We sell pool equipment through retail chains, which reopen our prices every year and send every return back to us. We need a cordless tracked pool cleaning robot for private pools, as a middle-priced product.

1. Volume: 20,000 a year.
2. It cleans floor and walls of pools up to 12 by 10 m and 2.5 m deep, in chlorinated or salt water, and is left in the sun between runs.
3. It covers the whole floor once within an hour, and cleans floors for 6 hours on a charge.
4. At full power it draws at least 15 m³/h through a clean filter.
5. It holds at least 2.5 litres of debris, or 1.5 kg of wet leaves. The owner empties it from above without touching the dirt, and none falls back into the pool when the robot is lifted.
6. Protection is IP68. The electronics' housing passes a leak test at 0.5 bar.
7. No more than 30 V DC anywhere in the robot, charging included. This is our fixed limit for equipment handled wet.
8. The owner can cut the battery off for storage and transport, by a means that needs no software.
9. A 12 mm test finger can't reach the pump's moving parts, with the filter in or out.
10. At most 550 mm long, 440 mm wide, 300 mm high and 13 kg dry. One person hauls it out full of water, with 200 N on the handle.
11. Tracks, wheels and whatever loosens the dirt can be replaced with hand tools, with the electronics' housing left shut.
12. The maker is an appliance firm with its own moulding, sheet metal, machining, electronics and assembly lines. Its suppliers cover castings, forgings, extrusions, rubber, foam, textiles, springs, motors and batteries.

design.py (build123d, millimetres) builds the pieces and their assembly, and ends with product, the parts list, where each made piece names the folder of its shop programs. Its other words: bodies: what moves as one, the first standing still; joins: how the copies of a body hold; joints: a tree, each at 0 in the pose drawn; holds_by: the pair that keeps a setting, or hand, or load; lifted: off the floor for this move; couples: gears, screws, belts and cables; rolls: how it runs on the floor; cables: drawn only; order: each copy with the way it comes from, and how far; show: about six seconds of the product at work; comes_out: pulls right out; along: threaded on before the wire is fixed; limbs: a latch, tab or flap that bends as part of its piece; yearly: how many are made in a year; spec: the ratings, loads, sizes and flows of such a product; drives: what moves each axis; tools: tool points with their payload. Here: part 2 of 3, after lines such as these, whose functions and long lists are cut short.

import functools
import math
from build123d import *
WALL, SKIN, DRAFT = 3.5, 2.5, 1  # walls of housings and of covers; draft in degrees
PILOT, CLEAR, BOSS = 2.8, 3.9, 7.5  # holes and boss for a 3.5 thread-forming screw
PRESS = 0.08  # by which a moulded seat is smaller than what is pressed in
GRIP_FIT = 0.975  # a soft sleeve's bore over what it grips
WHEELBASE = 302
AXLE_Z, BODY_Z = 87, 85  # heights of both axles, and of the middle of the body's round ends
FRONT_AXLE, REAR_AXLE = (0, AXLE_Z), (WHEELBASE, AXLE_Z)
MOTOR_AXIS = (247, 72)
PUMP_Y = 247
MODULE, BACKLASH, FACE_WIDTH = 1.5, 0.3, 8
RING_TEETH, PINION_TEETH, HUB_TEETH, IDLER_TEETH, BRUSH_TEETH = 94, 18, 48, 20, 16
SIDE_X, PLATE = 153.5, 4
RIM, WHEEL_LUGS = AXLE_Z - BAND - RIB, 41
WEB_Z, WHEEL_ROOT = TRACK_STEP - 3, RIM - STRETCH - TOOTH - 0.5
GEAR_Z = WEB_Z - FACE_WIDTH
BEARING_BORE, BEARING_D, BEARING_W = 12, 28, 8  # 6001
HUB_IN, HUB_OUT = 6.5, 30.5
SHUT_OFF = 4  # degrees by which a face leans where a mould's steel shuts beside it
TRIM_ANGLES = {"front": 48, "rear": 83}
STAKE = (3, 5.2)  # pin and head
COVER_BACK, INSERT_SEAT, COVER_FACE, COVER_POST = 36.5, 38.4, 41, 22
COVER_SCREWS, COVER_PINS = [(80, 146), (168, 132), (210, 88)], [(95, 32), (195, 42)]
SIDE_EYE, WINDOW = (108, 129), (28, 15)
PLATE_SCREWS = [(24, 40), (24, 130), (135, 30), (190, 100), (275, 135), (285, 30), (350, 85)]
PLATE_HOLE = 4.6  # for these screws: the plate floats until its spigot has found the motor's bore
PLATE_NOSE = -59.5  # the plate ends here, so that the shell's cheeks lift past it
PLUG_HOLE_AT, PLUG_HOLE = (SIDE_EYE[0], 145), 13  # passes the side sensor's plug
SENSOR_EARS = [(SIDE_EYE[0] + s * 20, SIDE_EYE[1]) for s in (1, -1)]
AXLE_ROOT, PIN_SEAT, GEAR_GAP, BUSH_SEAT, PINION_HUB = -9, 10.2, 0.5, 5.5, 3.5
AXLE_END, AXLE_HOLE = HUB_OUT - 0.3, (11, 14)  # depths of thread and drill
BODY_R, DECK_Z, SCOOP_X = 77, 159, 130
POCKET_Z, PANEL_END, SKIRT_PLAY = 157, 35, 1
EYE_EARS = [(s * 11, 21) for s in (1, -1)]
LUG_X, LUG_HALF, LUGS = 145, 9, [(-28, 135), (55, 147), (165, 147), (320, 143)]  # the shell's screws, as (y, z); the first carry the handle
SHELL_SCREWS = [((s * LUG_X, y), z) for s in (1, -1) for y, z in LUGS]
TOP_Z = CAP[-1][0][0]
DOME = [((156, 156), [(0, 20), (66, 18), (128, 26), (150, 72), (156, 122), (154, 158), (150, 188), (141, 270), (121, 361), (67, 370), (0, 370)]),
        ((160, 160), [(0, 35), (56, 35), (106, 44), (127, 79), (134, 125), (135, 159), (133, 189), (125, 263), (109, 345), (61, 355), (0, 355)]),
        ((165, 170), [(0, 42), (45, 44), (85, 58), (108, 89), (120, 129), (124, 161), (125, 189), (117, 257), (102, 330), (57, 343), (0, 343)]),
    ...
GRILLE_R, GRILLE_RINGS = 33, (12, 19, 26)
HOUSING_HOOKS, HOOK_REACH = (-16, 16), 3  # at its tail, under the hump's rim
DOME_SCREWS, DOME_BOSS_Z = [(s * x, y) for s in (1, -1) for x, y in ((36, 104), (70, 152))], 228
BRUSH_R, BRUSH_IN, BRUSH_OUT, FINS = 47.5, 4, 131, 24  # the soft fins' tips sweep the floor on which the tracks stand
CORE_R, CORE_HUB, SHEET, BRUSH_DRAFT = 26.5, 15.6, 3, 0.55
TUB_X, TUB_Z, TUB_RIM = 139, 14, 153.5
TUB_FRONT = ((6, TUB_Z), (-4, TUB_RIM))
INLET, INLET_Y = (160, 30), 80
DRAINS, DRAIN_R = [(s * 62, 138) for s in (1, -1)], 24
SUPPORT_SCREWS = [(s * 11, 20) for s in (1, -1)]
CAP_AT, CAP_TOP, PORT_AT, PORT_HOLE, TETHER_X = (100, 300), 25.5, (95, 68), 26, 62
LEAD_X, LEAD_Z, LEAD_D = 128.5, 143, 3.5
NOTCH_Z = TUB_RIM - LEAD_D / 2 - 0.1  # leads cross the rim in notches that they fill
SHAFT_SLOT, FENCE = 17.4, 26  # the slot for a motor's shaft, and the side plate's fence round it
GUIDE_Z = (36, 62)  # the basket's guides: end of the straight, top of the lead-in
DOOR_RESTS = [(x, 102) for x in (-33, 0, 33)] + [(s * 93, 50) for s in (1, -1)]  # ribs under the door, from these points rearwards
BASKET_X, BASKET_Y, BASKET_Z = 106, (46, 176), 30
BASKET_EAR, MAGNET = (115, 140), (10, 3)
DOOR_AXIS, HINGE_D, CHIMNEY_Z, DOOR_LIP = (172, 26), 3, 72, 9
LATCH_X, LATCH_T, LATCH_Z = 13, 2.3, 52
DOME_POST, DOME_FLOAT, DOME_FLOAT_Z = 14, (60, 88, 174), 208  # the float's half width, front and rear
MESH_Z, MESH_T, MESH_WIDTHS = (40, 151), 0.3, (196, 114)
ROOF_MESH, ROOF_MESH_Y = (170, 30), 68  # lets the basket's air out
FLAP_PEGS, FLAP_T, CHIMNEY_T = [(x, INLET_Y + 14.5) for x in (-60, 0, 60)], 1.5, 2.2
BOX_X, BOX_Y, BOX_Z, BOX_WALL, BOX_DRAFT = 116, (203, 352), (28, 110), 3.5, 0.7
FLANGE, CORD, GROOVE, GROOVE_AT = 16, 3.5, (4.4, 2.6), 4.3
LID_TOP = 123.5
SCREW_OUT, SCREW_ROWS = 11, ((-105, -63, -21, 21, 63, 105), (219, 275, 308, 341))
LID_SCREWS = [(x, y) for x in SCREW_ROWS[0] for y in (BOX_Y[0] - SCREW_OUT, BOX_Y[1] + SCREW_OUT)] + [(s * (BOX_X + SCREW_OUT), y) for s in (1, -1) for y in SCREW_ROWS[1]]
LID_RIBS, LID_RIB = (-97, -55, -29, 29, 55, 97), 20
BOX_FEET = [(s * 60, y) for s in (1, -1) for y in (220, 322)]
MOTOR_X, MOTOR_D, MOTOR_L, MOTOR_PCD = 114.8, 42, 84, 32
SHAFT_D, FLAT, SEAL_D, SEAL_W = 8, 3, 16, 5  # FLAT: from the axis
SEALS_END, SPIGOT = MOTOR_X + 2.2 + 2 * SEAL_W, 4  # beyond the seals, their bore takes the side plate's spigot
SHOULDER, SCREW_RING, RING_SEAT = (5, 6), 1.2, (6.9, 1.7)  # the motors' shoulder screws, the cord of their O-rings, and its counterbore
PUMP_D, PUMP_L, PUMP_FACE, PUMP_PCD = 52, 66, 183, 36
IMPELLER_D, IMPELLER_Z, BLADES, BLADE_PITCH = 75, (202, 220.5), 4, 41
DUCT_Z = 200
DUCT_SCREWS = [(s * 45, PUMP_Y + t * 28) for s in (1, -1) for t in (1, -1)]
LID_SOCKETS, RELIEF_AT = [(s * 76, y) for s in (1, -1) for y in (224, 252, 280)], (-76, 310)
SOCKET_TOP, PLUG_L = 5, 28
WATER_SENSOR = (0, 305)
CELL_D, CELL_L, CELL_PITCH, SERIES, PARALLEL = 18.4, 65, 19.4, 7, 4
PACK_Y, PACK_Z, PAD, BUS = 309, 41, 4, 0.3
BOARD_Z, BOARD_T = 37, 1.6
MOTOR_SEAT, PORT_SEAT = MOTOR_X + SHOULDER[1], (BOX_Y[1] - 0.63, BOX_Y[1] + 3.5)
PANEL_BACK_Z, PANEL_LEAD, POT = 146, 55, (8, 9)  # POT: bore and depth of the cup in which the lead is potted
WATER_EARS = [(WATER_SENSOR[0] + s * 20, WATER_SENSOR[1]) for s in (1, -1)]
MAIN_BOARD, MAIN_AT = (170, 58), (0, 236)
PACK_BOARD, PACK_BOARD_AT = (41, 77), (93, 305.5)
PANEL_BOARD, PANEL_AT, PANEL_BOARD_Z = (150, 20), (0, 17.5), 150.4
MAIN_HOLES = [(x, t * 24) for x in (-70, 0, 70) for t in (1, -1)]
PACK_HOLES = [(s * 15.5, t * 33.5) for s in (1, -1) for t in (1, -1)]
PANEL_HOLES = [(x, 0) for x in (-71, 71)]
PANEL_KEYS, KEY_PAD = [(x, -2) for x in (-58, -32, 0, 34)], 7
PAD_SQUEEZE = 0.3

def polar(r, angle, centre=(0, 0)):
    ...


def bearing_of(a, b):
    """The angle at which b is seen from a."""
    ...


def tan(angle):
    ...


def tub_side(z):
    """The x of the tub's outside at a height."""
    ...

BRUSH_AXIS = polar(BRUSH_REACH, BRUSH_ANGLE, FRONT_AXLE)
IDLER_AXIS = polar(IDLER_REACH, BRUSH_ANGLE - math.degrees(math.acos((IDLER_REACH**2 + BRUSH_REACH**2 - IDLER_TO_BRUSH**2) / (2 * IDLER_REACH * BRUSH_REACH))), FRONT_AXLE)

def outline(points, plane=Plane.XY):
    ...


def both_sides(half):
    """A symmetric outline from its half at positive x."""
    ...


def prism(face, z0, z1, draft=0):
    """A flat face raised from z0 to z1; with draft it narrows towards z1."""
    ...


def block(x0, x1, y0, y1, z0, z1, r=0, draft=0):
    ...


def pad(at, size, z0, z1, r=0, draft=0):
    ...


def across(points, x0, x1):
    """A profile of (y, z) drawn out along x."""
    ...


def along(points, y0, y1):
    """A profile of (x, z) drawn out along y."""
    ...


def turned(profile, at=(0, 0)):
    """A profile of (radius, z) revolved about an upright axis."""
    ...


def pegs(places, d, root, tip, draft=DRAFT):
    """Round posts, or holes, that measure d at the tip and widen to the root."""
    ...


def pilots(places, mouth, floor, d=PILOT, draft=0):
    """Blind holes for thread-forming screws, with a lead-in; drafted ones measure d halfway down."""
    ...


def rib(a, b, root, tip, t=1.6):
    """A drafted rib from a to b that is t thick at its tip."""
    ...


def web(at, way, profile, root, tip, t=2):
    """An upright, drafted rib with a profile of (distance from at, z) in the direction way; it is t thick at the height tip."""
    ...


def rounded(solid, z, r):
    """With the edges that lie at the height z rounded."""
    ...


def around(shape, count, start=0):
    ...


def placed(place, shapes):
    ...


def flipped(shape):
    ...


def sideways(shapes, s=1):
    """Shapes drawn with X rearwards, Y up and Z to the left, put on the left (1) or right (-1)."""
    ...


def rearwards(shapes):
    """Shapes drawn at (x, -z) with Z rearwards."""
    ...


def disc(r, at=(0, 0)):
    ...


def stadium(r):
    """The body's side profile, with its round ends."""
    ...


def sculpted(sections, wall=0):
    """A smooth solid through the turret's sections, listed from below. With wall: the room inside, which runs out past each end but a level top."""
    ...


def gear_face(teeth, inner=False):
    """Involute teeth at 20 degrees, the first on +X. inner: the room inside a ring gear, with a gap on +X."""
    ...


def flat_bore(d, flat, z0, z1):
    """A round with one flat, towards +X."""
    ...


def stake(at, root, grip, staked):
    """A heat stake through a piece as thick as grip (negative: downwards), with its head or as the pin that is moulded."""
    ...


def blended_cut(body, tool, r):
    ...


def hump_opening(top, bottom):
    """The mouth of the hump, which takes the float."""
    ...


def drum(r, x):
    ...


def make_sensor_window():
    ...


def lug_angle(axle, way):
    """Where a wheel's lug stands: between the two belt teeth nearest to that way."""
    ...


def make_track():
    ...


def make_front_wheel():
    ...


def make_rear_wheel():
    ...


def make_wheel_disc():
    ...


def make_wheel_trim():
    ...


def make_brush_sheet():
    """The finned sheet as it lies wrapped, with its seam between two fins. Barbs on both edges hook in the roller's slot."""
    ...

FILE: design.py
def make_brush_core():
    """Half a roller, with the raised edge that locates the sheet."""
    length = (BRUSH_OUT - BRUSH_IN) / 2
    lean = length * tan(BRUSH_DRAFT)
    with BuildPart() as core:
        with BuildSketch(Plane.XZ):
            Polygon((5.4, 0), (CORE_R + 4, 0), (CORE_R + 4, 2.2), (CORE_R, 2.2), (CORE_R - lean, length), (CORE_R - lean - 2.1, length), (CORE_R - 3.3, 2.2), (7.5, 2.2), (7.3, CORE_HUB), (4.98, CORE_HUB), (4.98, 0.4), align=None)
        revolve(axis=Axis.Z)
        add(around(rib((6.5, 0), (CORE_R - 1.5, 0), 2.2, CORE_HUB - 1, 1.3), 3, 60))
        add([across([(-2.3, 2.2), (2.3, 2.2), (2.3 + lean, length), (-2.3 - lean, length)], CORE_R - 4, CORE_R + 1), *around(pegs([(15, 0)], 8, 0, 2.2, 0)[0], 3)], mode=Mode.SUBTRACT)
    return core.part


def shaft_profile():
    """From the gear's end: the journal, and the seat that is knurled in the roller. z = 0 at the roller's outer end."""
    shoulder, end = SIDE_X - PLATE - 1.3 - BRUSH_OUT, SIDE_X + WEB_Z - GEAR_GAP - BRUSH_OUT
    return [(3.48, end), (3.98, end - 0.5), (3.98, shoulder), (5.02, shoulder), (5.02, -17.5), (4.52, -18)]


def make_brush_shaft():
    """With a flat for its gear."""
    profile = shaft_profile()
    end = profile[0][1]
    with BuildPart() as shaft:
        with BuildSketch(Plane.XZ):
            Polygon(*profile, (0, profile[-1][1]), (0, end), align=None)
        revolve(axis=Axis.Z)
        add(block(FLAT, 6, -6, 6, end - FACE_WIDTH, end), mode=Mode.SUBTRACT)
    return shaft.part


def make_centre_support():
    low, (y, z) = TUB_Z - 3.5, BRUSH_AXIS
    wall = lambda height: TUB_FRONT[0][0] + (TUB_FRONT[1][0] - TUB_FRONT[0][0]) * (height - TUB_Z) / (TUB_RIM - TUB_Z)
    with BuildPart() as support:
        with BuildSketch():
            with Locations(BRUSH_AXIS):
                Circle(CORE_R + 5)
            Polygon((y, z - 26), (-8, low), (28, low), (28, TUB_Z), (wall(TUB_Z), TUB_Z), (wall(70), 70), (y, z + 26), align=None)
        extrude(amount=1.5, both=True)
        # hub for the pin, and a foot under the tub
        add([pegs([BRUSH_AXIS], 14, 0, s * (BRUSH_IN - 1.2))[0] for s in (1, -1)] + [along([(12, 0), (14, -16), (26, -16), (28, 0), (26, 16), (14, 16)], low, TUB_Z)])
        add(pegs([BRUSH_AXIS], SHAFT_D - PRESS, -5, 5, 0) + rearwards(pegs([(v, u) for u, v in SUPPORT_SCREWS], CLEAR, low, TUB_Z)), mode=Mode.SUBTRACT)
    return support.part


# Side plates and gears

@functools.cache
def make_side_plate_left():
    axles, bushes, top = [FRONT_AXLE, REAR_AXLE], [BRUSH_AXIS, MOTOR_AXIS], BODY_Z + BODY_R - WALL - 0.4
    posts = COVER_SCREWS + SENSOR_EARS
    fence = lambda inset, z0, z1: block(MOTOR_AXIS[0] - FENCE / 2 + inset, MOTOR_AXIS[0] + FENCE / 2 - inset, MOTOR_AXIS[1] - FENCE / 2 + inset, TUB_RIM - inset, z0, z1, 5 - inset, 0.6)
    wall = across([(z, tub_side(z) + 0.1 - SIDE_X) for z in (0, 200)] + [(200, -40), (0, -40)], 0, WHEELBASE)
    spigot, tip = SEAL_D / 2 - 0.05, SEALS_END + 0.3 - SIDE_X
    with BuildPart() as plate:
        add(prism(stadium(top - BODY_Z), 0, -PLATE, DRAFT) & block(PLATE_NOSE, 400, 0, 200, 0, -PLATE, draft=DRAFT))
        add(pegs(axles, 18.4, -PLATE, AXLE_ROOT) + [turned([(0, 0), (9.3, 0), (9.2, HUB_IN - 1.2), (8.3, HUB_IN), (0, HUB_IN)], at) for at in axles])
        add([rib(polar(8, a, at), polar(27, a, at), 0, 4.5, 2) for at in axles for a in range(0, 360, 60)])
        add(pegs([IDLER_AXIS], 12, 0, PIN_SEAT) + pegs(bushes, 15.5, 0, BUSH_SEAT) + pegs(posts, BOSS, 0, COVER_POST) + pegs(COVER_PINS, 8.5, 0, COVER_POST))
        add([rib((x0, y), (x1, y), 0, h, 2) for x0, x1, y, h in ((48, 253, top - 2.5, 16), (48, 253, 2 * BODY_Z - top + 2.5, 16), (86, 214, 68, 8))] + [rib((155, 15), (155, top - 3), 0, 8, 2)])
        # a fence that shuts the slot in the tub's wall, and a spigot that centres the bush on the motor's bore and leads the shaft in
        add(fence(0, -PLATE, tip).cut(fence(2.2, tip, -PLATE), wall))
        add(turned([(SHAFT_D / 2 + 0.3, -PLATE), (spigot + 0.25, -PLATE), (spigot, tip + SPIGOT), (spigot, tip + 1), (spigot - 0.8, tip), (spigot - 2.2, tip)], MOTOR_AXIS))
        add(pegs(axles, BEARING_BORE, AXLE_ROOT, HUB_IN, 0) + pegs(bushes, 10 - PRESS, -PLATE, BUSH_SEAT, 0) + pilots([IDLER_AXIS], PIN_SEAT, -PLATE, 6), mode=Mode.SUBTRACT)
        add(pilots(posts, COVER_POST, 9) + pilots(COVER_PINS, COVER_POST, 15, 4.2) + pegs(posts, 3.8, -PLATE, 6.5) + pegs(COVER_PINS, 4.6, -PLATE, 12.5) + pegs(PLATE_SCREWS, PLATE_HOLE, 0, -PLATE) + pegs([PLUG_HOLE_AT], PLUG_HOLE, 0, -PLATE), mode=Mode.SUBTRACT)
    return plate.part


def make_side_plate_right():
    with BuildPart() as plate:
        add(flipped(make_side_plate_left()))
    return plate.part


def axle_profile():
    """From the free end: the journal of the two 6001 bearings, the knurled seat and the head."""
    seat, journal = BEARING_BORE / 2 + 0.04, BEARING_BORE / 2
    return [(journal - 0.5, AXLE_END), (journal, AXLE_END - 0.5), (journal, HUB_IN - 1), (seat, HUB_IN - 2), (seat, AXLE_ROOT), (8, AXLE_ROOT), (8, AXLE_ROOT - 2.5)]


def make_stub_axle():
    """Pressed through the plate from inside, like a wheel stud; tapped M5."""
    tapped, drilled = (AXLE_END - depth for depth in AXLE_HOLE)
    with BuildPart() as axle:
        with BuildSketch(Plane.XZ):
            Polygon(*axle_profile(), (0, AXLE_ROOT - 2.5), (0, drilled - 2.1 / tan(59)), (2.1, drilled), (2.1, tapped), (2.5, tapped), (2.5, AXLE_END - 0.5), (3, AXLE_END), align=None)
        revolve(axis=Axis.Z)
    return axle.part


def pin_profile():
    """Knurled shank, journal and head; z = 0 on the plate's boss."""
    return [(0, -12), (2.53, -12), (3.03, -11.5), (3.03, 0), (SHAFT_D / 2, 0), (SHAFT_D / 2, 5.5), (6, 5.5), (6, 7.1), (5.6, 7.5), (0, 7.5)]


def make_idler_pin():
    with BuildPart() as pin:
        with BuildSketch(Plane.XZ):
            Polygon(*pin_profile(), align=None)
        revolve(axis=Axis.Z)
    return pin.part


def keyed_gear(teeth, hub=0):
    """A gear that is pressed on the flat of an 8 mm shaft, cored from outside; the flat's shoulder and the wheel's web keep it there."""
    rim = MODULE * (teeth / 2 - 1.25) - 1.9
    with BuildPart() as gear:
        add(prism(gear_face(teeth), 0, FACE_WIDTH))
        if hub:
            add(pegs([(0, 0)], 13, 0, -hub))
        add([turned([(6.2, 3), (rim - 0.1, 3), (rim, FACE_WIDTH), (6.1, FACE_WIDTH)]), flat_bore(SHAFT_D - PRESS, FLAT, -hub, FACE_WIDTH)], mode=Mode.SUBTRACT)
    return gear.part


def make_pinion():
    return keyed_gear(PINION_TEETH, PINION_HUB)


def make_brush_gear():
    return keyed_gear(BRUSH_TEETH)


def make_idler():
    rim = MODULE * (IDLER_TEETH / 2 - 1.25) - 2
    with BuildPart() as gear:
        add(prism(gear_face(IDLER_TEETH), 0, FACE_WIDTH))
        add([turned([(6.5, 0), (rim, 0), (rim, 2), (6.5, 2)]), *pegs([(0, 0)], 2 * rim, FACE_WIDTH, 4.9), *pegs([(0, 0)], SHAFT_D + 0.25, 0, 5, 0)], mode=Mode.SUBTRACT)
    return gear.part


# Chassis tub

def tub_body(inset):
    (y0, z0), (y1, z1) = TUB_FRONT
    r, floor, top = BODY_R - inset, z0 + inset, z1 + 20
    front = lambda z: (y0 + inset + (y1 - y0) * (z - z0) / (z1 - z0), z)
    heel, stern = (WHEELBASE + math.sqrt(r**2 - (BODY_Z - floor)**2), floor), (WHEELBASE + r, BODY_Z)
    side = Wire([*Wire.make_polygon([stern, (stern[0], top), front(top), front(floor), heel], close=False).edges(), Edge.make_three_point_arc(heel, polar(r, -30, (WHEELBASE, BODY_Z)), stern)])
    half = lambda z: (TUB_X - inset - (z1 - z) * tan(DRAFT), z)
    body = (Plane.YZ.location * prism(Face(side), -TUB_X - 5, TUB_X + 5) & along(both_sides([half(0), half(top)]), -20, 400)).solid()
    return body.fillet(WALL * 1.5 - inset, [e for e in body.edges() if (e @ 0.5).Z < top - 1])


def slot(u, width, z):
    """The profile of a drafted slot from the tub's rim down, for something of that width at the height z."""
    low, top = z - width / 2, TUB_RIM + 1
    return [(u + v, h) for v, h in both_sides([(width / 2, low), (width / 2 + (top - low) * tan(0.6), top)])]


def guide(at, way, ramp, length):
    """A rib that leads the basket's wall at that point to its seat."""
    floor, (straight, top) = TUB_Z + WALL, GUIDE_Z
    return web(at, way, [(0.15, floor), (0.35, straight), (ramp, top), (length - 0.5, top), (length, floor)], floor, top, 1.8)


def make_tub():
    floor, (x, z), (ahead, nose) = TUB_Z + WALL, PORT_AT, LUGS[0]
    ears = [(s * BASKET_EAR[0], BASKET_EAR[1]) for s in (1, -1)]
    over_stern = block(-160, 160, WHEELBASE, 400, BODY_Z, 200) - drum(BODY_R - WALL - 0.2, 161)
    with BuildPart() as tub:
        add(tub_body(0))
        add([tub_body(WALL), block(-160, 160, -20, 400, TUB_RIM, 200)], mode=Mode.SUBTRACT)
        add(over_stern, mode=Mode.SUBTRACT)
        for s in (1, -1):  # bosses for the side plate, lugs for the shell, guides for the basket and cable rests
            add(sideways(pegs(PLATE_SCREWS, BOSS, TUB_X - 2.9, SIDE_X - PLATE), s))
            add([block(s * (TUB_X - (1 if y > 0 else WALL)), s * (SIDE_X - PLATE - 0.3), y - LUG_HALF, y + LUG_HALF if y > 0 else 0, high - WALL, high) for y, high in LUGS])
            add(along([(s * u, v) for u, v in ((tub_side(90), 90), (tub_side(nose), nose), (tub_side(nose) - WALL, nose), (tub_side(90) - 2, 90))], -50, 10)
                & across([(ahead - LUG_HALF, nose), (ahead - LUG_HALF, nose - 8), (1.5, 92), (7, 92), (4, nose)], -160, 160))  # bracket under the foremost lug
            add([guide((s * BASKET_X, y), 90 - s * 90, 7, TUB_X - 3.5 - BASKET_X) for y in (64, 156)] + [guide((s * 80, BASKET_Y[0]), 270, 10, BASKET_Y[0] - 4), guide((s * 80, BASKET_Y[1]), 90, 6, 9)])
            add([rib((s * (LEAD_X - 6), y), (s * (TUB_X - 0.9), y), floor, LEAD_Z + 3, 1) & tub_body(1) for y in (40, 88)])
            add(sideways(pilots(PLATE_SCREWS, SIDE_X - PLATE, TUB_X - 0.5), s), mode=Mode.SUBTRACT)
            add([across(slot(MOTOR_AXIS[0], SHAFT_SLOT, MOTOR_AXIS[1]), s * (TUB_X - 7), s * (TUB_X + 1)), along(slot(s * LEAD_X, LEAD_D + 0.5, LEAD_Z - 4), 30, 95),
                 across(slot(SIDE_EYE[0], LEAD_D + 0.2, NOTCH_Z), s * (TUB_X - 7), s * (TUB_X + 1)), along(slot(s * LEAD_X, LEAD_D + 0.2, NOTCH_Z), -6, 2)], mode=Mode.SUBTRACT)
        add([rib(at, (at[0], DOOR_AXIS[0] - 8), floor, BASKET_Z - SKIN - 0.1, 2) for at in DOOR_RESTS])
        add(rearwards(pegs([(x, -z)], PORT_HOLE + 5, WHEELBASE + 60, WHEELBASE + BODY_R))[0] - tub_body(WALL / 2))  # flat seat for the port's cover
        spigot = pad((0, INLET_Y), (INLET[0] + 5.4, INLET[1] + 5.4), floor, BASKET_Z + 1, 8, DRAFT)
        add([spigot.chamfer(0.9, None, spigot.faces().sort_by(Axis.Z)[-1].edges()), *pegs(ears, MAGNET[0] + 4, floor, BASKET_Z), *pegs(SUPPORT_SCREWS, BOSS, floor, floor + 10),
             *pegs(BOX_FEET, 12, floor, floor + 2.5), *pegs([CAP_AT], 24.5, floor, BOX_Z[0] - 0.5)])
        add([rib((-TUB_X + 4, y), (TUB_X - 4, y), floor, floor + 4, 2) for y in (34, 180, 256)])
        add([pad((0, INLET_Y), (INLET[0] + 0.6, INLET[1] + 0.6), TUB_Z, BASKET_Z + 1, 6, DRAFT), *pegs(ears, MAGNET[0] - 2, BASKET_Z - MAGNET[1], floor), *pegs(ears, MAGNET[0], BASKET_Z, BASKET_Z - MAGNET[1], 0),
             *pilots(SUPPORT_SCREWS, TUB_Z, floor + 8), *pegs(BOX_FEET, CLEAR, TUB_Z, floor, 0), *pegs(BOX_FEET, BOSS + 0.4, floor + 3, floor), *(pegs([at], CLEAR, high - WALL, high, 0)[0] for at, high in SHELL_SCREWS),
             *pegs([CAP_AT], 20.3, TUB_Z, CAP_TOP)], mode=Mode.SUBTRACT)
        with BuildSketch(Plane.XY.offset(TUB_Z)):  # drain openings
            with Locations(*DRAINS):
                Circle(DRAIN_R - 3)
                Circle(6, mode=Mode.SUBTRACT)
                for turn in (0, 60, 120):
                    Rectangle(2 * DRAIN_R, 3, rotation=turn, mode=Mode.SUBTRACT)
                Circle(2)
        extrude(amount=WALL, mode=Mode.SUBTRACT)
        add(rearwards(pegs([(x, -z)], PORT_HOLE, 385, 365) + pegs([(TETHER_X, -z)], 4, 385, 365, 0)), mode=Mode.SUBTRACT)
    return tub.part


def make_drain_valve():
    """An umbrella valve; z = 0 on the tub's underside."""
    with BuildPart() as valve:
        with BuildSketch(Plane.XZ):
            Polygon((0, -2), (6, -2), (DRAIN_R, -0.8), (DRAIN_R, 0), (2, 0), (2, WALL), (2.6, WALL), (2.6, WALL + 0.6), (1.2, WALL + 3.5), (0, WALL + 3.5), align=None)
        revolve(axis=Axis.Z)
    return valve.part


def make_safety_cap():
    """A soft plug whose bead grips the tub's socket; z = 0 on the tub's underside. Its magnet, under a lip, holds the battery switched off."""
    top, pocket = CAP_TOP - TUB_Z, MAGNET[0] / 2 * GRIP_FIT
    lip, seat = top - 0.6, top - 0.6 - MAGNET[1]
    with BuildPart() as cap:
        with BuildSketch(Plane.XZ):
            Polygon((0, -2), (13, -2), (13, 0), (10.2, 0), (10.2, 5), (10.6, 6.5), (10.1, 8), (10, lip), (9.4, top), (8.2, top), (8.1, 0), (6.7, 0), (6.5, top),
                    (4.6, top), (4.6, lip), (pocket, lip), (pocket, seat), (4.4, seat), (4.3, 0), (0, 0), align=None)
        revolve(axis=Axis.Z)
        add(rib((-11, 0), (11, 0), -2, -8, 2))
    return cap.part


def make_port_cover():
    """A plug for the charging socket with two sealing ribs, its pull loop and tether; y = 0 on the socket's mouth."""
    stern, reach = WHEELBASE + BODY_R - PORT_SEAT[1] - 4, TETHER_X - PORT_AT[0]
    with BuildPart() as cover:
        add(rearwards([turned([(0, -7), (5.3, -7), (6, -6), *((6 + rise, z + dz) for z in (-4.6, -2.2) for rise, dz in ((0, -0.9), (0.8, -0.2), (0.8, 0.2), (0, 0.9))), (6, 0), (9, 0), (9, 2), (5, 4), (5, stern - 2), (9, stern), (15.5, stern), (15.5, stern + 2), (14, stern + 3), (0, stern + 3)]),
                       turned([(0, stern - 9.5), (1.4, stern - 9.5), (2.5, stern - 6.5), (2.5, stern - 6), (2, stern - 6), (2, stern), (4.5, stern), (4.5, stern + 2), (0, stern + 2)], (reach, 0))]))
        with BuildSketch():
            with Locations((0, stern + 12)):
                Circle(14)
                Circle(8, mode=Mode.SUBTRACT)
            with Locations((reach / 2, stern + 1)):
                Rectangle(abs(reach), 2)
        extrude(amount=2.5, both=True)
    return cover.part


# Basket

def basket_walls():
    """Each wall's inner face, with X along it, Y up and Z outwards, and the width of its mesh."""
    mid, half = sum(BASKET_Y) / 2, (BASKET_Y[1] - BASKET_Y[0]) / 2
    return [(Pos(0, mid, BASKET_Z) * Rot(0, 0, turn) * Pos(0, SKIN - reach, 0) * Rot(90 - DRAFT, 0, 0), MESH_WIDTHS[k % 2]) for k, (turn, reach) in enumerate(zip((0, 90, 180, 270), (half, BASKET_X) * 2))]


def basket_room():
    return rounded(block(SKIN - BASKET_X, BASKET_X - SKIN, BASKET_Y[0] + SKIN, BASKET_Y[1] - SKIN, BASKET_Z, POCKET_Z - SKIN, 3.8, DRAFT), POCKET_Z - SKIN, 1.3)


def mesh_places():
    """Of the four walls' panels and the roof's; each lies flush with the frame's inside."""
    return [*(place * Pos(0, sum(MESH_Z) / 2 - BASKET_Z) for place, _ in basket_walls()), Pos(0, ROOF_MESH_Y, POCKET_Z - SKIN)]


def basket_meshes():
    return [place * mesh for place, mesh in zip(mesh_places(), [make_long_mesh(), make_short_mesh()] * 2 + [make_roof_mesh()])]


def make_basket_frame():
    """It is moulded over its five panels of polyester mesh, so that its bars run into the weave."""
    (y0, y1), (low, high) = BASKET_Y, (z - BASKET_Z for z in MESH_Z)
    ears = [(s * BASKET_EAR[0], BASKET_EAR[1]) for s in (1, -1)]
    with BuildPart() as frame:
        add(rounded(block(-BASKET_X, BASKET_X, y0, y1, BASKET_Z, POCKET_Z, 6, DRAFT), POCKET_Z, 3.2))
        add(pegs(DOME_SCREWS, DOME_POST, POCKET_Z, DOME_BOSS_Z) + pegs(ears, MAGNET[0] + 4, BASKET_Z, BASKET_Z + 5) + [pad((x - math.copysign(7.5, x), y), (5, 10), BASKET_Z, BASKET_Z + 4, draft=DRAFT) for x, y in ears])
        add([basket_room(), *pegs(DOME_SCREWS, 10.2, POCKET_Z - 3, DOME_BOSS_Z - SKIN), *pegs(DOME_SCREWS, CLEAR, DOME_BOSS_Z - 3, DOME_BOSS_Z, 0),
             *pegs(ears, MAGNET[0], BASKET_Z, BASKET_Z + MAGNET[1], 0)], mode=Mode.SUBTRACT)
        for place, width in basket_walls():  # windows for the mesh
            columns = round(width / 52)
            pitch, rise = (width - 2) / columns, (high - low - 2) / 2
            add([place * pad(((k - (columns - 1) / 2) * pitch, low + 1 + (j + 0.5) * rise), (pitch - 9, rise - 7), SKIN + 0.3, -0.3, 4, 4) for k in range(columns) for j in (0, 1)], mode=Mode.SUBTRACT)
        add([pad((k * ROOF_MESH[0] / 4, ROOF_MESH_Y), (ROOF_MESH[0] / 4 - 10, ROOF_MESH[1] - 10), POCKET_Z + 0.3, POCKET_Z - SKIN - 0.3, 4, 4) for k in (-1.5, -0.5, 0.5, 1.5)], mode=Mode.SUBTRACT)
        add(basket_meshes(), mode=Mode.SUBTRACT)
        # hinge lugs, and the latch's barb
        add([across([(y1 - 12, BASKET_Z), (y1 - 8, DOOR_AXIS[1] - 4), (y1, DOOR_AXIS[1] - 4), (y1, BASKET_Z)], s * (BASKET_X - SKIN), s * BASKET_X) for s in (1, -1)])
        add(across([(y0 + 1, LATCH_Z - 4), (y0 - 1.3, LATCH_Z - 0.6), (y0 - 1.3, LATCH_Z), (y0 + 1, LATCH_Z)], -3.5, 3.5))
        add([hole for s in (1, -1) for hole in sideways(pegs([DOOR_AXIS], HINGE_D + 0.25, BASKET_X - 3, BASKET_X + 1, 0), s)], mode=Mode.SUBTRACT)
    return frame.part


def make_dome_float():
    """With the pump's float it trims the flooded robot to about 5 N, and rights it."""
    half, front, rear = DOME_FLOAT
    with BuildPart() as foam:
        add(block(-half, half, front, rear, POCKET_Z, DOME_FLOAT_Z, 8, 2))
        add(pegs([at for at in DOME_SCREWS if abs(at[0]) < half], DOME_POST * GRIP_FIT, POCKET_Z, DOME_BOSS_Z), mode=Mode.SUBTRACT)
    return foam.part


def make_basket_door():
    (y0, y1), (y, z), low, between = BASKET_Y, DOOR_AXIS, BASKET_Z - SKIN, BASKET_X - SKIN - 0.3
    r = BASKET_Z - z
    with BuildPart() as door:
        with BuildSketch(Plane.XY.offset(low)):
            Polygon(*both_sides([(LATCH_X + 1, y0 - 0.2 - LATCH_T), (LATCH_X + 2, y0), (BASKET_X - 3, y0), (BASKET_X, y0 + 3), (BASKET_X, y - 14), (between, y - 14), (between, y)]), align=None)
        extrude(amount=SKIN)
        add(sideways([prism(disc(r, DOOR_AXIS) - disc(r - SKIN, DOOR_AXIS), -between, between) & block(y, y + r, z, z + r, -between, between)]))
        add([knuckle for s in (1, -1) for knuckle in sideways(pegs([DOOR_AXIS], 2 * r, between - 12, between, 0), s)])
        lip = lambda inset, z0, z1, draft: block(inset - between, between - inset, y0 + SKIN + 0.3 + inset, y1 - SKIN - 0.3 - inset, z0, z1, 4.2 - inset, draft)
        chimney = pad((0, INLET_Y), (INLET[0] + 11, INLET[1] + 11), BASKET_Z - 1, CHIMNEY_Z, 10, DRAFT)
        add([lip(0, BASKET_Z - 0.5, BASKET_Z + DOOR_LIP, 3.5), rounded(chimney, CHIMNEY_Z, 1)])  # the lip stiffens the door, and laps inside the frame all round
        add(rounded(lip(2.4, BASKET_Z + DOOR_LIP, BASKET_Z, 0.6) - chimney, BASKET_Z, 1.3), mode=Mode.SUBTRACT)
        add(block(-LATCH_X, LATCH_X, y0 - 0.2 - LATCH_T, y0 - 0.2, low, LATCH_Z + 5, draft=0.6))  # latch arm, with a flared tip for the finger
        add(across([(y0 - u, LATCH_Z + v) for u, v in ((2.1, 3.5), (5.6, 10), (4.2, 11), (0.6, 4.9), (0.6, 3.5))], 1 - LATCH_X, LATCH_X - 1))
        add([rounded(pad((0, INLET_Y), (INLET[0] + 6, INLET[1] + 6), low, CHIMNEY_Z - CHIMNEY_T, 8, DRAFT), CHIMNEY_Z - CHIMNEY_T, 1.1), *pegs(FLAP_PEGS, STAKE[0] + 0.2, CHIMNEY_Z - CHIMNEY_T, CHIMNEY_Z, 0),
             pad((0, INLET_Y - 2), (INLET[0] - 6, 22), CHIMNEY_Z - 3, CHIMNEY_Z, 5), block(-4, 4, y0 - 3, y0, LATCH_Z - 5, LATCH_Z + 0.1),
             *(hole for s in (1, -1) for hole in sideways(pegs([DOOR_AXIS], HINGE_D - PRESS, between - 9.7, between, 0), s))], mode=Mode.SUBTRACT)
    return door.part


def mesh_panel(width, height=MESH_Z[1] - MESH_Z[0]):
    with BuildPart() as mesh:
        with BuildSketch():
            RectangleRounded(width, height, 3)
        extrude(amount=MESH_T)
    return mesh.part


def make_long_mesh():
    return mesh_panel(MESH_WIDTHS[0])


def make_short_mesh():
    return mesh_panel(MESH_WIDTHS[1])


def make_roof_mesh():
    return mesh_panel(*ROOF_MESH)

def make_inlet_flap():
    """It laps 6 over its seat in front, and bears the full hull when the robot is lifted out. Its origin lies over the inlet's middle."""
    with BuildPart() as flap:
        with BuildSketch():
            RectangleRounded(INLET[0] + 4, INLET[1] + 8, 7)
            with Locations(*((x, y - INLET_Y) for x, y in FLAP_PEGS)):
                Circle(STAKE[0] / 2 + 0.1, mode=Mode.SUBTRACT)
        extrude(amount=FLAP_T)
    return flap.part


def make_flap_bar(staked=True):
    """Holds the flap's rear edge down; its pins are heat-staked inside the chimney."""
    with BuildPart() as bar:
        with BuildSketch():
            RectangleRounded(INLET[0] - 10, 7, 2)
        extrude(amount=2)
        add([stake((x, 0), 0, -FLAP_T - CHIMNEY_T, staked) for x, _ in FLAP_PEGS])
    return bar.part


# Sealed box, battery and pump

def box_block(offset, z0, z1, draft=BOX_DRAFT):
    """The box's plan, at an offset from its mouth."""
    return block(-BOX_X - offset, BOX_X + offset, BOX_Y[0] - offset, BOX_Y[1] + offset, z0, z1, 8 + min(offset, 7), draft)


def face_screws(centre, pcd):
    return [polar(pcd / 2, 45 + 90 * k, centre) for k in range(4)]


def board_holes(at, holes):
    return [(at[0] + x, at[1] + y) for x, y in holes]


def motor_seat(s, out, low, half):
    """The pad behind a gearmotor's face, from the height low and out to x = out."""
    y, z = MOTOR_AXIS
    lean = lambda height: (MOTOR_X + (height - z + 17) * tan(0.52), height)
    return along([(s * u, v) for u, v in (lean(low), (out, low), (out, z + half), lean(z + half))], y - half, y + half)


def screw_bores(places, face):
    """For the shoulder screws of a motor whose face lies at that height, each with the counterbore of its O-ring."""
    (d, length), (seat, deep) = SHOULDER, RING_SEAT
    top = face + length
    return [turned([(0, face - 1), (d / 2 + 0.05, face - 1), (d / 2 + 0.05, top - deep), (seat / 2, top - deep), (seat / 2, top - 0.3), (seat / 2 + 0.3, top), (0, top)], at) for at in places]


def outward(at):
    """The direction from the box's wall to a screw of its lid."""
    return 90 - math.copysign(90, at[0]) if abs(at[0]) > BOX_X else math.copysign(90, at[1] - BOX_Y[0])


def buttress(at):
    """A rib from a screw's boss down the box's wall; the one over the charging socket ends above it."""
    top, wall = BOX_Z[1] - 4, BOX_WALL - SCREW_OUT
    foot = PORT_AT[1] + 16 if at[1] > BOX_Y[1] and at[0] > PORT_AT[0] - 15 else BOX_Z[0] + 14
    return web(at, outward(at), [(wall - 2, top), (2, top), (2, top - 8.5), (wall - 0.5, foot), (wall - 2, foot)], top, foot, 1.7)


def make_motor_box():
    (low, top), y, floor = BOX_Z, MOTOR_AXIS[0], BOX_Z[0] + BOX_WALL
    heel = lambda lift: across([(BOX_Y[1] - 10, low - 3 + lift), (BOX_Y[1] + 10, low - 3 + lift), (BOX_Y[1] + 10, low + 17 + lift)], -130, 130)
    pack_x, pack_y = (n * CELL_PITCH / 2 + 1.7 for n in (SERIES, PARALLEL))
    board_screws = board_holes(MAIN_AT, MAIN_HOLES) + board_holes(PACK_BOARD_AT, PACK_HOLES)
    with BuildPart() as box:
        add(blended_cut(rounded(box_block(BOX_WALL, top, low), low, 1.5 * BOX_WALL), heel(0), 4.7))
        add([box_block(FLANGE, top, top - 4), box_block(SCREW_OUT - 2.5, top - 4, top - 6.6, 25), *map(buttress, LID_SCREWS), *pegs(LID_SCREWS, BOSS, top - 4, top - 13), *pegs(BOX_FEET, BOSS, low, TUB_Z + WALL)])
        add(blended_cut(rounded(box_block(0, top, floor), floor, BOX_WALL / 2), heel(BOX_WALL * 1.4), 1.6), mode=Mode.SUBTRACT)
        add(box_block(GROOVE_AT + GROOVE[0] / 2, top - GROOVE[1], top, 0) - box_block(GROOVE_AT - GROOVE[0] / 2, top - GROOVE[1], top, 0), mode=Mode.SUBTRACT)
        for s in (1, -1):  # inside a drafted seat with two lands that are square to the motor, outside the seal housing
            add([motor_seat(s, BOX_X + 1, floor - 1, 19), *(block(s * MOTOR_X, s * BOX_X, y - 17, y + 17, v - 1.4, v + 1.4) for _, v in face_screws(MOTOR_AXIS, MOTOR_PCD)[::2]),
                 *sideways(pegs([MOTOR_AXIS], SEAL_D + 6, BOX_X + 1, SEALS_END + SPIGOT) + pegs(face_screws(MOTOR_AXIS, MOTOR_PCD), 11, BOX_X + 1, MOTOR_SEAT), s)])
            add(sideways(pilots([MOTOR_AXIS], SEALS_END + SPIGOT, MOTOR_X - 1, SEAL_D) + screw_bores(face_screws(MOTOR_AXIS, MOTOR_PCD), MOTOR_X), s), mode=Mode.SUBTRACT)
        add(rearwards(pegs([(PORT_AT[0], -PORT_AT[1])], 23, BOX_Y[1] + 1, PORT_SEAT[1])))
        add(rearwards(pegs([(PORT_AT[0], -PORT_AT[1])], 16.2, PORT_SEAT[0] - 1, PORT_SEAT[1], 0)), mode=Mode.SUBTRACT)
        add([rib((u, BOX_Y[0] + 4), (u, BOX_Y[1] - 16), low, low - 6, 2) for u in range(-75, 76, 25)])  # against the water's pressure
        # board bosses and the battery's cradle
        add(pegs(board_screws, 6, floor, BOARD_Z) + [rib((-pack_x, PACK_Y + v), (pack_x, PACK_Y + v), floor, PACK_Z - 1.5 - PAD * (1 - PAD_SQUEEZE), 2) for v in (-26, -9, 9, 26)])
        add([rib((s * (pack_x + 1), PACK_Y - 28), (s * (pack_x + 1), PACK_Y + 28), floor, 50) for s in (1, -1)] + [rib((k * CELL_PITCH - 13, PACK_Y - pack_y - 1), (k * CELL_PITCH + 13, PACK_Y - pack_y - 1), floor, 49) for k in (-2, 0, 2)])
        add([rib((u, PACK_Y + pack_y), (u, BOX_Y[1] + 2), low + 10, 60, 2) - heel(1) for u in (-48, 0, 48)])
        add(pilots(LID_SCREWS, top, top - 11, draft=0.55) + pilots(BOX_FEET, TUB_Z + WALL, low) + pilots(board_screws, BOARD_Z, floor - 1.4, 2.3), mode=Mode.SUBTRACT)
    return box.part


def make_box_lid():
    rim, axis, roof, stop = BOX_Z[1], (0, PUMP_Y), LID_TOP - BOX_WALL, PACK_Y - PARALLEL * CELL_PITCH / 2 - 2.8
    with BuildPart() as lid:
        add([box_block(FLANGE, rim, rim + 3.5), rounded(box_block(BOX_WALL + 0.3, rim + 3, LID_TOP, 3), LID_TOP, 2.2)])
        add(pegs([axis], PUMP_D + 2 + 2 * BOX_WALL, LID_TOP, PUMP_FACE + BOX_WALL) + pegs([axis], SEAL_D + 6, PUMP_FACE, PUMP_FACE + 2.2 + 2 * SEAL_W)
            + pegs(DUCT_SCREWS, 11.4, LID_TOP, DUCT_Z - 11) + pegs(DUCT_SCREWS, BOSS, DUCT_Z - 12, DUCT_Z) + pegs(WATER_EARS, BOSS, LID_TOP, LID_TOP + 8) + pegs(face_screws(axis, PUMP_PCD), 11, PUMP_FACE + 1, PUMP_FACE + SHOULDER[1]))
        # ribs from flange to flange, and gussets beside the screws at the ends, keep the rim flat on the gasket
        (y0, y1), crest = BOX_Y, LID_TOP + LID_RIB
        add([web((u, 0), 90, [(y0 - FLANGE + 1, rim + 3), (y0 - FLANGE + 1, rim + 6), (y0, LID_TOP + 8), (y0 + 30, crest), (y1 - 40, crest), (y1, LID_TOP + 5), (y1 + FLANGE - 1, rim + 6), (y1 + FLANGE - 1, rim + 3)], rim + 3, crest, 2.2) for u in LID_RIBS])
        add([web((s * BOX_X, v), 90 - s * 90, [(1, rim + 3), (FLANGE - 1, rim + 3), (FLANGE - 1, rim + 5), (1, LID_TOP)], rim + 3, LID_TOP, 1.8) for s in (1, -1) for v in (227, 247, 267, 283, 300, 316, 333)])
        add(rib((-LID_RIBS[-1], 326), (LID_RIBS[-1], 326), LID_TOP, LID_TOP + 5, 2))
        add([rounded(box_block(0, rim, roof, 3), roof, BOX_WALL / 2), *pegs([axis], PUMP_D + 2, roof - 1, PUMP_FACE), *pegs(DUCT_SCREWS, 6.6, roof - 1, DUCT_Z - 13.5)], mode=Mode.SUBTRACT)
        add([rib((-55, PACK_Y + v), (55, PACK_Y + v), roof, PACK_Z + CELL_L + 1.5 + PAD * (1 - PAD_SQUEEZE), 2) for v in (-20, 0, 24)])
        add([rib((s * 22, stop), (s * 34, stop), roof, PACK_Z + CELL_L - 5, 1.8) for s in (1, -1)])  # keep the pack's top off the gearmotors
        add(pilots([axis], PUMP_FACE + 2.2 + 2 * SEAL_W, PUMP_FACE, SEAL_D) + screw_bores(face_screws(axis, PUMP_PCD), PUMP_FACE) + pegs([*LID_SOCKETS, RELIEF_AT], 12.2, roof, LID_TOP, 0)
            + pegs(LID_SCREWS, CLEAR, rim + 3.5, rim) + pilots(DUCT_SCREWS, DUCT_Z, DUCT_Z - 11.3) + pilots(WATER_EARS, LID_TOP + 8, LID_TOP), mode=Mode.SUBTRACT)
    return lid.part


def make_lid_gasket():
    with BuildPart() as gasket:
        with BuildSketch(mode=Mode.PRIVATE) as plan:
            RectangleRounded(2 * (BOX_X + GROOVE_AT), BOX_Y[1] - BOX_Y[0] + 2 * GROOVE_AT, 8 + GROOVE_AT)
        path = plan.wire()
        with BuildSketch(Plane(path @ 0, z_dir=path % 0)):
            Circle(CORD / 2)
        sweep(path=path)
    return gasket.part


def cell_places():
    return [((i - (SERIES - 1) / 2) * CELL_PITCH, (j - (PARALLEL - 1) / 2) * CELL_PITCH) for i in range(SERIES) for j in range(PARALLEL)]


def make_cell_holder():
    """z = 0 at the cells' ends; the bus bars run between the corner pads."""
    size = (SERIES * CELL_PITCH + 2.8, PARALLEL * CELL_PITCH + 2.8)
    corners = [((i - SERIES / 2) * CELL_PITCH, (j - PARALLEL / 2) * CELL_PITCH) for i in range(SERIES + 1) for j in range(PARALLEL + 1)]
    inner = [c for c in corners if abs(c[0]) < size[0] / 2 - 5 and abs(c[1]) < size[1] / 2 - 5]
    edges = [c for c in corners if (abs(c[0]) < size[0] / 2 - 5) != (abs(c[1]) < size[1] / 2 - 5)]
    with BuildPart() as holder:
        add(pad((0, 0), size, 0, 8, 1, DRAFT))
        add(pegs(cell_places(), CELL_D + 0.15, 8, 0, 0.6), mode=Mode.SUBTRACT)
        add([pad(c, (9, 9), -1.5, 0) & pad((0, 0), size, -1.5, 0, 1) for c in corners])
        add(pegs(inner, 5.4, 8, 0) + pegs([(x * 0.977 if abs(x) > size[0] / 2 - 5 else x, y * 0.96 if abs(y) > size[1] / 2 - 5 else y) for x, y in edges], 3, 8, 0), mode=Mode.SUBTRACT)
    return holder.part


def bus_outline(columns):
    """Strips over one or two rows of four cells, with a solder tab in front."""
    half = (PARALLEL - 1) * CELL_PITCH / 2
    with BuildSketch() as strip:
        RectangleRounded((columns - 1) * CELL_PITCH + 8, 2 * half + 8, 1)
        if columns > 1:
            with GridLocations(0, CELL_PITCH, 1, PARALLEL - 1):
                RectangleRounded(CELL_PITCH - 8, CELL_PITCH - 8, 1, mode=Mode.SUBTRACT)
        with Locations(((1 - columns) * CELL_PITCH / 2, -half - 6.5)):
            RectangleRounded(5, 10, 1)
    return strip.sketch


def make_bus_bar():
    with BuildPart() as bar:
        extrude(bus_outline(2), amount=BUS)
    return bar.part


def make_end_bar():
    with BuildPart() as bar:
        extrude(bus_outline(1), amount=BUS)
    return bar.part


def make_battery_pad():
    with BuildPart() as foam:
        with BuildSketch():
            RectangleRounded((SERIES - 0.4) * CELL_PITCH, (PARALLEL - 0.6) * CELL_PITCH, 4)
        extrude(amount=PAD)
    return foam.part


def board_blank(size, holes, d):
    with BuildPart() as board:
        with BuildSketch():
            Rectangle(*size)
            with Locations(*holes):
                Circle(d / 2, mode=Mode.SUBTRACT)
        extrude(amount=BOARD_T)
    return board.part


def make_main_board():
    return board_blank(MAIN_BOARD, MAIN_HOLES, 3.2)


def make_battery_board():
    return board_blank(PACK_BOARD, PACK_HOLES, 3.2)


def make_panel_board():
    return board_blank(PANEL_BOARD, PANEL_HOLES, 2.7)


def make_panel_back():
    """Its tongue is the shear joint of the ultrasonic weld, drawn as welded. The lead is potted in the cup underneath."""
    (w, d), (bore, deep), cup = PANEL_BOARD, POT, [(PANEL_LEAD, 0)]
    with BuildPart() as back:
        add([pad((0, 0), (w + 6.6, d + 6.6), -1.8, 0, 2.8), pad((0, 0), (w + 3, d + 3), 0, 1.2, 1.4, DRAFT) - pad((0, 0), (w, d), 0, 1.2), *pegs(cup, bore + 3.6, -1.8, -1.8 - deep)])
        add(pegs(cup, bore, -1.8 - deep, -1.8) + pegs(cup, LEAD_D + 0.1, -2, 0, 0), mode=Mode.SUBTRACT)
    return back.part


def blade_height(angle):
    return IMPELLER_Z[0] + 3.5 + BLADE_PITCH * angle / 360


def under_blade():
    """What lies between a blade's middle and the hub's lower face; it slopes down at both ends and outside."""
    low = IMPELLER_Z[0] - 1
    section = lambda angle, z: outline([(11, low), (45 + (z - low) * tan(2 * SHUT_OFF), low), (45, z), (11, z)], Plane.XZ).outer_wire().rotate(Axis.Z, angle)
    sections = [section(a, blade_height(a)) for a in range(0, 80, 10)]
    return Solid.make_loft(sections).fuse(Solid.make_loft([section(-3, low + 0.5), sections[0]]), Solid.make_loft([sections[-1], section(77, low + 0.5)])).solid()


def make_impeller():
    """It turns clockwise from above, so the left-hand screw tightens; z as in the robot."""
    (low, top), sections = IMPELLER_Z, []
    for angle, t in zip(range(0, 80, 10), (0.45, 0.8, 1, 1.1, 1.1, 1, 0.8, 0.45)):
        z = blade_height(angle)
        sections.append(outline([(11, z - 1.3 * t), (IMPELLER_D / 2, z - t), (IMPELLER_D / 2, z + t), (11, z + 1.3 * t)], Plane.XZ).outer_wire().rotate(Axis.Z, angle))
    with BuildPart() as impeller:
        with BuildSketch(Plane.XZ):
            Polygon((2.2, top), (9.3, top), (11.6, top - 2), (12, low), (10.1, low), (9.8, top - 3.2), (6.5, top - 3.2), (6.3, low + 2), (2.2, low + 2), align=None)
        revolve(axis=Axis.Z)
        add(around(Solid.make_loft(sections), BLADES) + around(under_blade() & turned([(11.3, low), (12.05, low), (12.3, top), (11.3, top)]), BLADES))  # under a blade the hub's draft is reversed
        add([flat_bore(SHAFT_D + 0.1, FLAT + 0.05, low, top - SKIN), *pegs([(0, 0)], SHAFT_D + 0.3, low, top - SKIN - 7)], mode=Mode.SUBTRACT)
    return impeller.part


def duct_line(offset):
    """The impeller cover's bore, from bell mouth to grille, as (radius, z)."""
    r = IMPELLER_D / 2 + 1
    return [(r + 0.15 + offset, DUCT_Z + 4), (r - 0.15 + offset, IMPELLER_Z[1] + 3), (GRILLE_R + 0.2 + offset, TOP_Z - 14), (GRILLE_R + offset, TOP_Z - 6)]


def make_impeller_cover():
    ears, top = [(x, y - PUMP_Y) for x, y in DUCT_SCREWS], duct_line(0)[-1][1]
    with BuildPart() as cover:
        add(turned([(0, DUCT_Z), (44.5, DUCT_Z), (44.5, DUCT_Z + SKIN), *duct_line(2.2), (0, top)]))
        add([Rot(0, 0, bearing_of((0, 0), at)) * block(40, math.hypot(*at) + 5.5, -5.5, 5.5, DUCT_Z, DUCT_Z + SKIN, 5) for at in ears])
        add([turned([(0, DUCT_Z), (42, DUCT_Z), *duct_line(0), (0, top)]), *pegs(ears, CLEAR, DUCT_Z, DUCT_Z + SKIN, 0)], mode=Mode.SUBTRACT)
        add(around(rib((40, 0), (44, 0), DUCT_Z + SKIN, PUMP_FACE - 3, 1.6), 30))  # finger guard round the motor's tower
        add(turned([(4.4, top), (6.6, top), (6.3, top - 27), (4.7, top - 27)]))  # hub of the guide vanes
        add([vane & turned([(0, DUCT_Z + 4), *duct_line(1), (0, top)]) for vane in around(rib((5.5, 0), (45, 0), top, top - 26, 1.3), 5, 90)])
    return cover.part


def make_float():
    top, line = TOP_Z - SKIN + 0.5, [(r * GRIP_FIT, z) for r, z in duct_line(2.2)]
    bore = [(0, DUCT_Z + 4), *line, (line[-1][0] + 0.1, top), (0, top)]
    with BuildPart() as foam:
        add(scale(hump_opening(DUCT_Z + 6.5, 240), (0.96, 0.95, 1), about=(0, PUMP_Y, 0), mode=Mode.PRIVATE))
        add(pegs([(0, PUMP_Y)], 76, 239, top, 12)[0] & sculpted(DOME, SKIN - 0.3))  # presses on the housing round the grille, so that the jet isn't drawn back in
        add(turned(bore, (0, PUMP_Y)), mode=Mode.SUBTRACT)
        # three notches let the hump's air out to the grille; two pockets clear the housing's hooks
        add(placed(Pos(0, PUMP_Y), around(block(30, 42, -2, 2, top + 0.1, top - 3, draft=5), 3, 270)) + [pad((x, 298), (8, 25), 241, 227, 2, 3) for x in HOUSING_HOOKS], mode=Mode.SUBTRACT)
    return foam.part


# Bought parts

def spun(profile, *cuts):
    with BuildPart() as part:
        add(turned(profile))
        if cuts:
            add(list(cuts), mode=Mode.SUBTRACT)
    return part.part


def ring(bore, d, h):
    return spun([(bore / 2, 0), (d / 2, 0), (d / 2, h), (bore / 2, h)])


def screw(d, length, head, high, point):
    """A pan head with a cross recess; point is the length of the tip's cone."""
    cross = around(block(-head * 0.26, head * 0.26, -d * 0.11, d * 0.11, high * 0.45, high), 4)[:2]
    return spun([(0, -length), (d / 2 - point / 2, -length), (d / 2, point - length), (d / 2, 0), (head / 2, 0), (head / 2, high * 0.55), (head * 0.32, high), (0, high)], *cross)


def tapping(d, length):
    return screw(d, length, 1.9 * d, 0.83 * d, 0.8 * d)


def dowel(d, length):
    return spun([(0, 0), (d * 0.4, 0), (d / 2, d / 10), (d / 2, length - d / 10), (d * 0.4, length), (0, length)])


def hexagon(flats, z0, z1):
    return prism(outline([polar(flats / math.sqrt(3), 60 * k) for k in range(6)]), z0, z1)


def nut(flats, d, h):
    with BuildPart() as part:
        add(hexagon(flats, 0, h))
        add(pegs([(0, 0)], d, 0, h, 0), mode=Mode.SUBTRACT)
    return part.part


def motor_case(d, length, waist, pcd):
    """z = 0 on the mounting face, with a pilot that fits the seal bore and four M4 holes."""
    r = d / 2
    return spun([(0, -length), (r - 2, -length), (r - 0.4, 1.5 - length), (r - 0.4, -waist - 1), (r - 1, -waist - 1), (r - 1, -waist), (r, -waist), (r, -1), (r - 1, 0), (SEAL_D / 2 - 0.05, 0), (SEAL_D / 2 - 0.05, 1.6), (SEAL_D / 2 - 0.4, 2),
                 (SHAFT_D / 2 + 0.03, 2), (SHAFT_D / 2 + 0.03, -20), (0, -20)], *pegs(face_screws((0, 0), pcd), 4, 0, -9, 0))


def motor_shaft(length, flat, *cuts):
    r = SHAFT_D / 2 - 0.02
    return spun([(0, -19.9), (r, -19.9), (r, length - 0.6), (r - 0.4, length), (0, length)], block(FLAT, 5, -5, 5, length - flat, length), *cuts)


def make_shaft_seal():
    r = SHAFT_D / 2 - 0.02
    return spun([(r + 0.8, 0), (SEAL_D / 2 - 0.3, 0), (SEAL_D / 2 + 0.15, 0.6), (SEAL_D / 2 + 0.15, SEAL_W), (SEAL_D / 2 - 1.2, SEAL_W), (SEAL_D / 2 - 1.2, 1.4), (r + 1.6, 1.4), (r + 1.6, 4.4), (r + 0.6, 4.4), (r, 3.6), (r, 3.2)])


def make_bush():
    """Its bore is drawn as it is after pressing in."""
    return spun([(4.03, 0.6), (4.4, 1), (7.5, 1), (7.5, 0), (5, 0), (5, -8.2), (4.7, -9), (4.3, -9), (4.03, -8.5)])


def make_cell():
    r = CELL_D / 2
    return spun([(0, 0), (r - 0.4, 0), (r, 0.5), (r, CELL_L - 1.7), (r - 0.4, CELL_L - 1.2), (3.3, CELL_L - 1.2), (3.3, CELL_L), (0, CELL_L)])


def make_thermistor():
    """Bedded in glue on a cell's side; the origin lies on the cell's axis."""
    with BuildPart() as probe:
        add(block(CELL_D / 2 - 1, CELL_D / 2 + 1.6, -2.5, 2.5, 0, 10, 1))
        Cylinder(CELL_D / 2 + 0.02, 30, mode=Mode.SUBTRACT)
    return probe.part


def make_motor_screw():
    """Its shoulder is tightened on the motor's face, so the plastic wall bears no preload; z = 0 under the head."""
    d, length = SHOULDER
    return spun([(0, -length - 8), (1.6, -length - 8), (2, -length - 7.6), (2, -length), (d / 2 - 0.2, -length), (d / 2 - 0.01, 0.3 - length), (d / 2 - 0.01, 0), (4.5, 0), (4.5, 3.6), (4.1, 4), (0, 4)], hexagon(2.5, 1.5, 4))


def make_screw_seal():
    with BuildPart() as o_ring:
        Torus((SHOULDER[0] + SCREW_RING) / 2, SCREW_RING / 2)
    return o_ring.part


def make_lead_socket():
    """M8, in a potted body with an M12 x 1.5 thread for the lid."""
    with BuildPart() as socket:
        add([hexagon(15, 0, SOCKET_TOP), *pegs([(0, 0)], 12, 0, -9, 0)])
        add(pegs([(0, 0)], 8, SOCKET_TOP, -2, 0), mode=Mode.SUBTRACT)
    return socket.part


def make_lead_plug():
    """M8, moulded on its lead; z = 0 on the socket's mouth."""
    return spun([(0, -6), (3.6, -6), (4, -5.6), (4, 0), (5, 0), (5, 8), (4.2, 8), (4.2, 9), (4.8, 9), (4.8, 20), (3, PLUG_L), (0, PLUG_L)])


def make_relief_valve():
    with BuildPart() as valve:
        add([hexagon(17, 0, 4), turned([(0, -9), (6, -9), (6, 4), (7.5, 4), (7.5, 8), (6.5, 9), (0, 9)])])
        add(pegs([(0, 0)], 7, -9, 2, 0), mode=Mode.SUBTRACT)
    return valve.part


def make_potting():
    bore, deep = POT
    return spun([(LEAD_D / 2, 0), (bore / 2 - 0.02, 0), (bore / 2 - 0.02 + (deep - 0.5) * tan(DRAFT), 0.5 - deep), (LEAD_D / 2, 0.5 - deep)])


def make_charging_socket():
    with BuildPart() as socket:
        add([hexagon(19, 0, 4), *pegs([(0, 0)], 16, 0, -13, 0)])
        add(pegs([(0, 0)], 12, 4, -5, 0), mode=Mode.SUBTRACT)
        add([block(3.5, 6.5, -0.6, 0.6, -5, -3.2), *pegs([(-2.5, 0), (2.5, 0)], 1.5, -13, -17, 0)])  # key and solder cups
    return socket.part


def sensor(body, ears, z, lenses):
    """A potted module with two screw ears, 2.5 thick from z."""
    with BuildPart() as module:
        add(body)
        add(block(ears[1][0] - 4, ears[0][0] + 4, ears[0][1] - 4, ears[0][1] + 4, z, z + SKIN, 3))
        add(pegs(ears, 3.6, z, z + SKIN, 0) + lenses, mode=Mode.SUBTRACT)
    return module.part


def make_front_sensor():
    return sensor([block(-13, 13, 2.1, 10, -5.5, 8.5), block(-7, 7, 10, 28, -5.5, 8.5)], EYE_EARS, 9 - SKIN, rearwards(pegs([(-6, -1.5), (6, -1.5)], 7, 2, 3, 0)))


def make_side_sensor():
    return sensor(pad((0, 0), (28, 15), -2, 14, 2), [(x - SIDE_EYE[0], 0) for x, _ in SENSOR_EARS], 0, pegs([(-6, 0), (6, 0)], 7, 13, 14, 0))


def make_water_sensor():
    return sensor([pad((0, 0), (26, 14), -3, 8, 2), *pegs([(-7, 0), (7, 0)], 3, 8, 16, 0)], [(x - WATER_SENSOR[0], 0) for x, _ in WATER_EARS], 0, [])


def make_key_pad():
    """A cube when free; drawn as the panel's face squeezes it."""
    with BuildPart() as foam:
        Box(KEY_PAD, KEY_PAD, POCKET_Z - PANEL_BOARD_Z - BOARD_T, align=(Align.CENTER, Align.CENTER, Align.MIN))
    return foam.part


def make_desiccant():
    with BuildPart() as bag:
        Box(32, 56, 12, align=(Align.CENTER, Align.CENTER, Align.MIN))
        fillet(bag.edges(), 4)
    return bag.part


# Places

SIDES = {1: "left", -1: "right"}


def side(s, at=(0, 0), z=0, turn=0):
    """The place of a side piece on the left (1) or right (-1), at (y, z) and z outside the side plate."""
    return Plane((s * (SIDE_X + z), *at), (0, s, 0), (s, 0, 0)).location * Rot(0, 0, turn)


def upright(at, z):
    return Pos(*at, z)


def hanging(at, z):
    return Pos(*at, z) * Rot(180, 0, 0)


def at_stern(y):
    return Plane((PORT_AT[0], y, PORT_AT[1]), (1, 0, 0), (0, 1, 0)).location


def meshed(s, turn, teeth, centre, other_teeth, other, inner=False):
    """The turn of a gear that meshes with one at the given turn."""
    way = bearing_of((s * centre[0], centre[1]), (s * other[0], other[1]))
    phase = (way - turn) * teeth / other_teeth
    return way - phase if inner else way + 180 - 180 / other_teeth + phase


@functools.cache
def turns(s):
    """How each wheel and gear of a side is turned."""
    def wheel(axle, way, wanted):
        lug = lug_angle(axle, way) if s > 0 else 180 - lug_angle(axle, way)
        return lug + round((wanted - lug) * WHEEL_LUGS / 360) * 360 / WHEEL_LUGS
    front, rear = wheel(FRONT_AXLE, 180, TRIM_ANGLES["front"]), wheel(REAR_AXLE, 0, TRIM_ANGLES["rear"])
    idler = meshed(s, front, HUB_TEETH, FRONT_AXLE, IDLER_TEETH, IDLER_AXIS)
    return {"front": front, "rear": rear, "idler": idler, "brush": meshed(s, idler, IDLER_TEETH, IDLER_AXIS, BRUSH_TEETH, BRUSH_AXIS),
            "pinion": meshed(s, rear, RING_TEETH, REAR_AXLE, PINION_TEETH, MOTOR_AXIS, True)}


WHEELS = [(s, end, axle) for s in SIDES for end, axle in (("front", FRONT_AXLE), ("rear", REAR_AXLE))]
GEAR_SEAT = GEAR_Z - GEAR_GAP
MOTOR_REACH, PUMP_REACH = SIDE_X + GEAR_SEAT + FACE_WIDTH - MOTOR_X, IMPELLER_Z[1] - SKIN - PUMP_FACE
EARS = [(s * BASKET_EAR[0], BASKET_EAR[1]) for s in SIDES]
BARS = [(column, top) for top in (False, True) for column in range(top, SERIES - 1, 2)]  # each joins this row of cells to the next
END_BARS = [(0, True), (SERIES - 1, False)]  # plus and minus of the pack
PROBE = (cell_places()[-2][0], PACK_Y + cell_places()[-2][1], PACK_Z + 28)


def bar_place(column, top):
    return Pos((column - (SERIES - 1) / 2) * CELL_PITCH, PACK_Y, PACK_Z + CELL_L if top else PACK_Z - BUS)


if __name__ == "__main__":
    origin, over = Location(), Rot(180, 0, 0)
    window, sheet, core, brush_shaft, bush, seal = make_sensor_window(), make_brush_sheet(), make_brush_core(), make_brush_shaft(), make_bush(), make_shaft_seal()
    track, front_wheel, rear_wheel, wheel_disc, trim, axle = make_track(), make_front_wheel(), make_rear_wheel(), make_wheel_disc(), make_wheel_trim(), make_stub_axle()
    pinion, idler, idler_pin, brush_gear, valve = make_pinion(), make_idler(), make_idler_pin(), make_brush_gear(), make_drain_valve()
    inner_ring, outer_ring = ring(BEARING_BORE, 17.1, BEARING_W), ring(17.6, BEARING_D, BEARING_W)
    spacer, axle_washer, magnet = ring(12.2, 16, HUB_OUT - HUB_IN - 2 * BEARING_W), ring(5.3, 15, 1), spun([(0, 0), (MAGNET[0] / 2, 0), (MAGNET[0] / 2, MAGNET[1]), (0, MAGNET[1])])
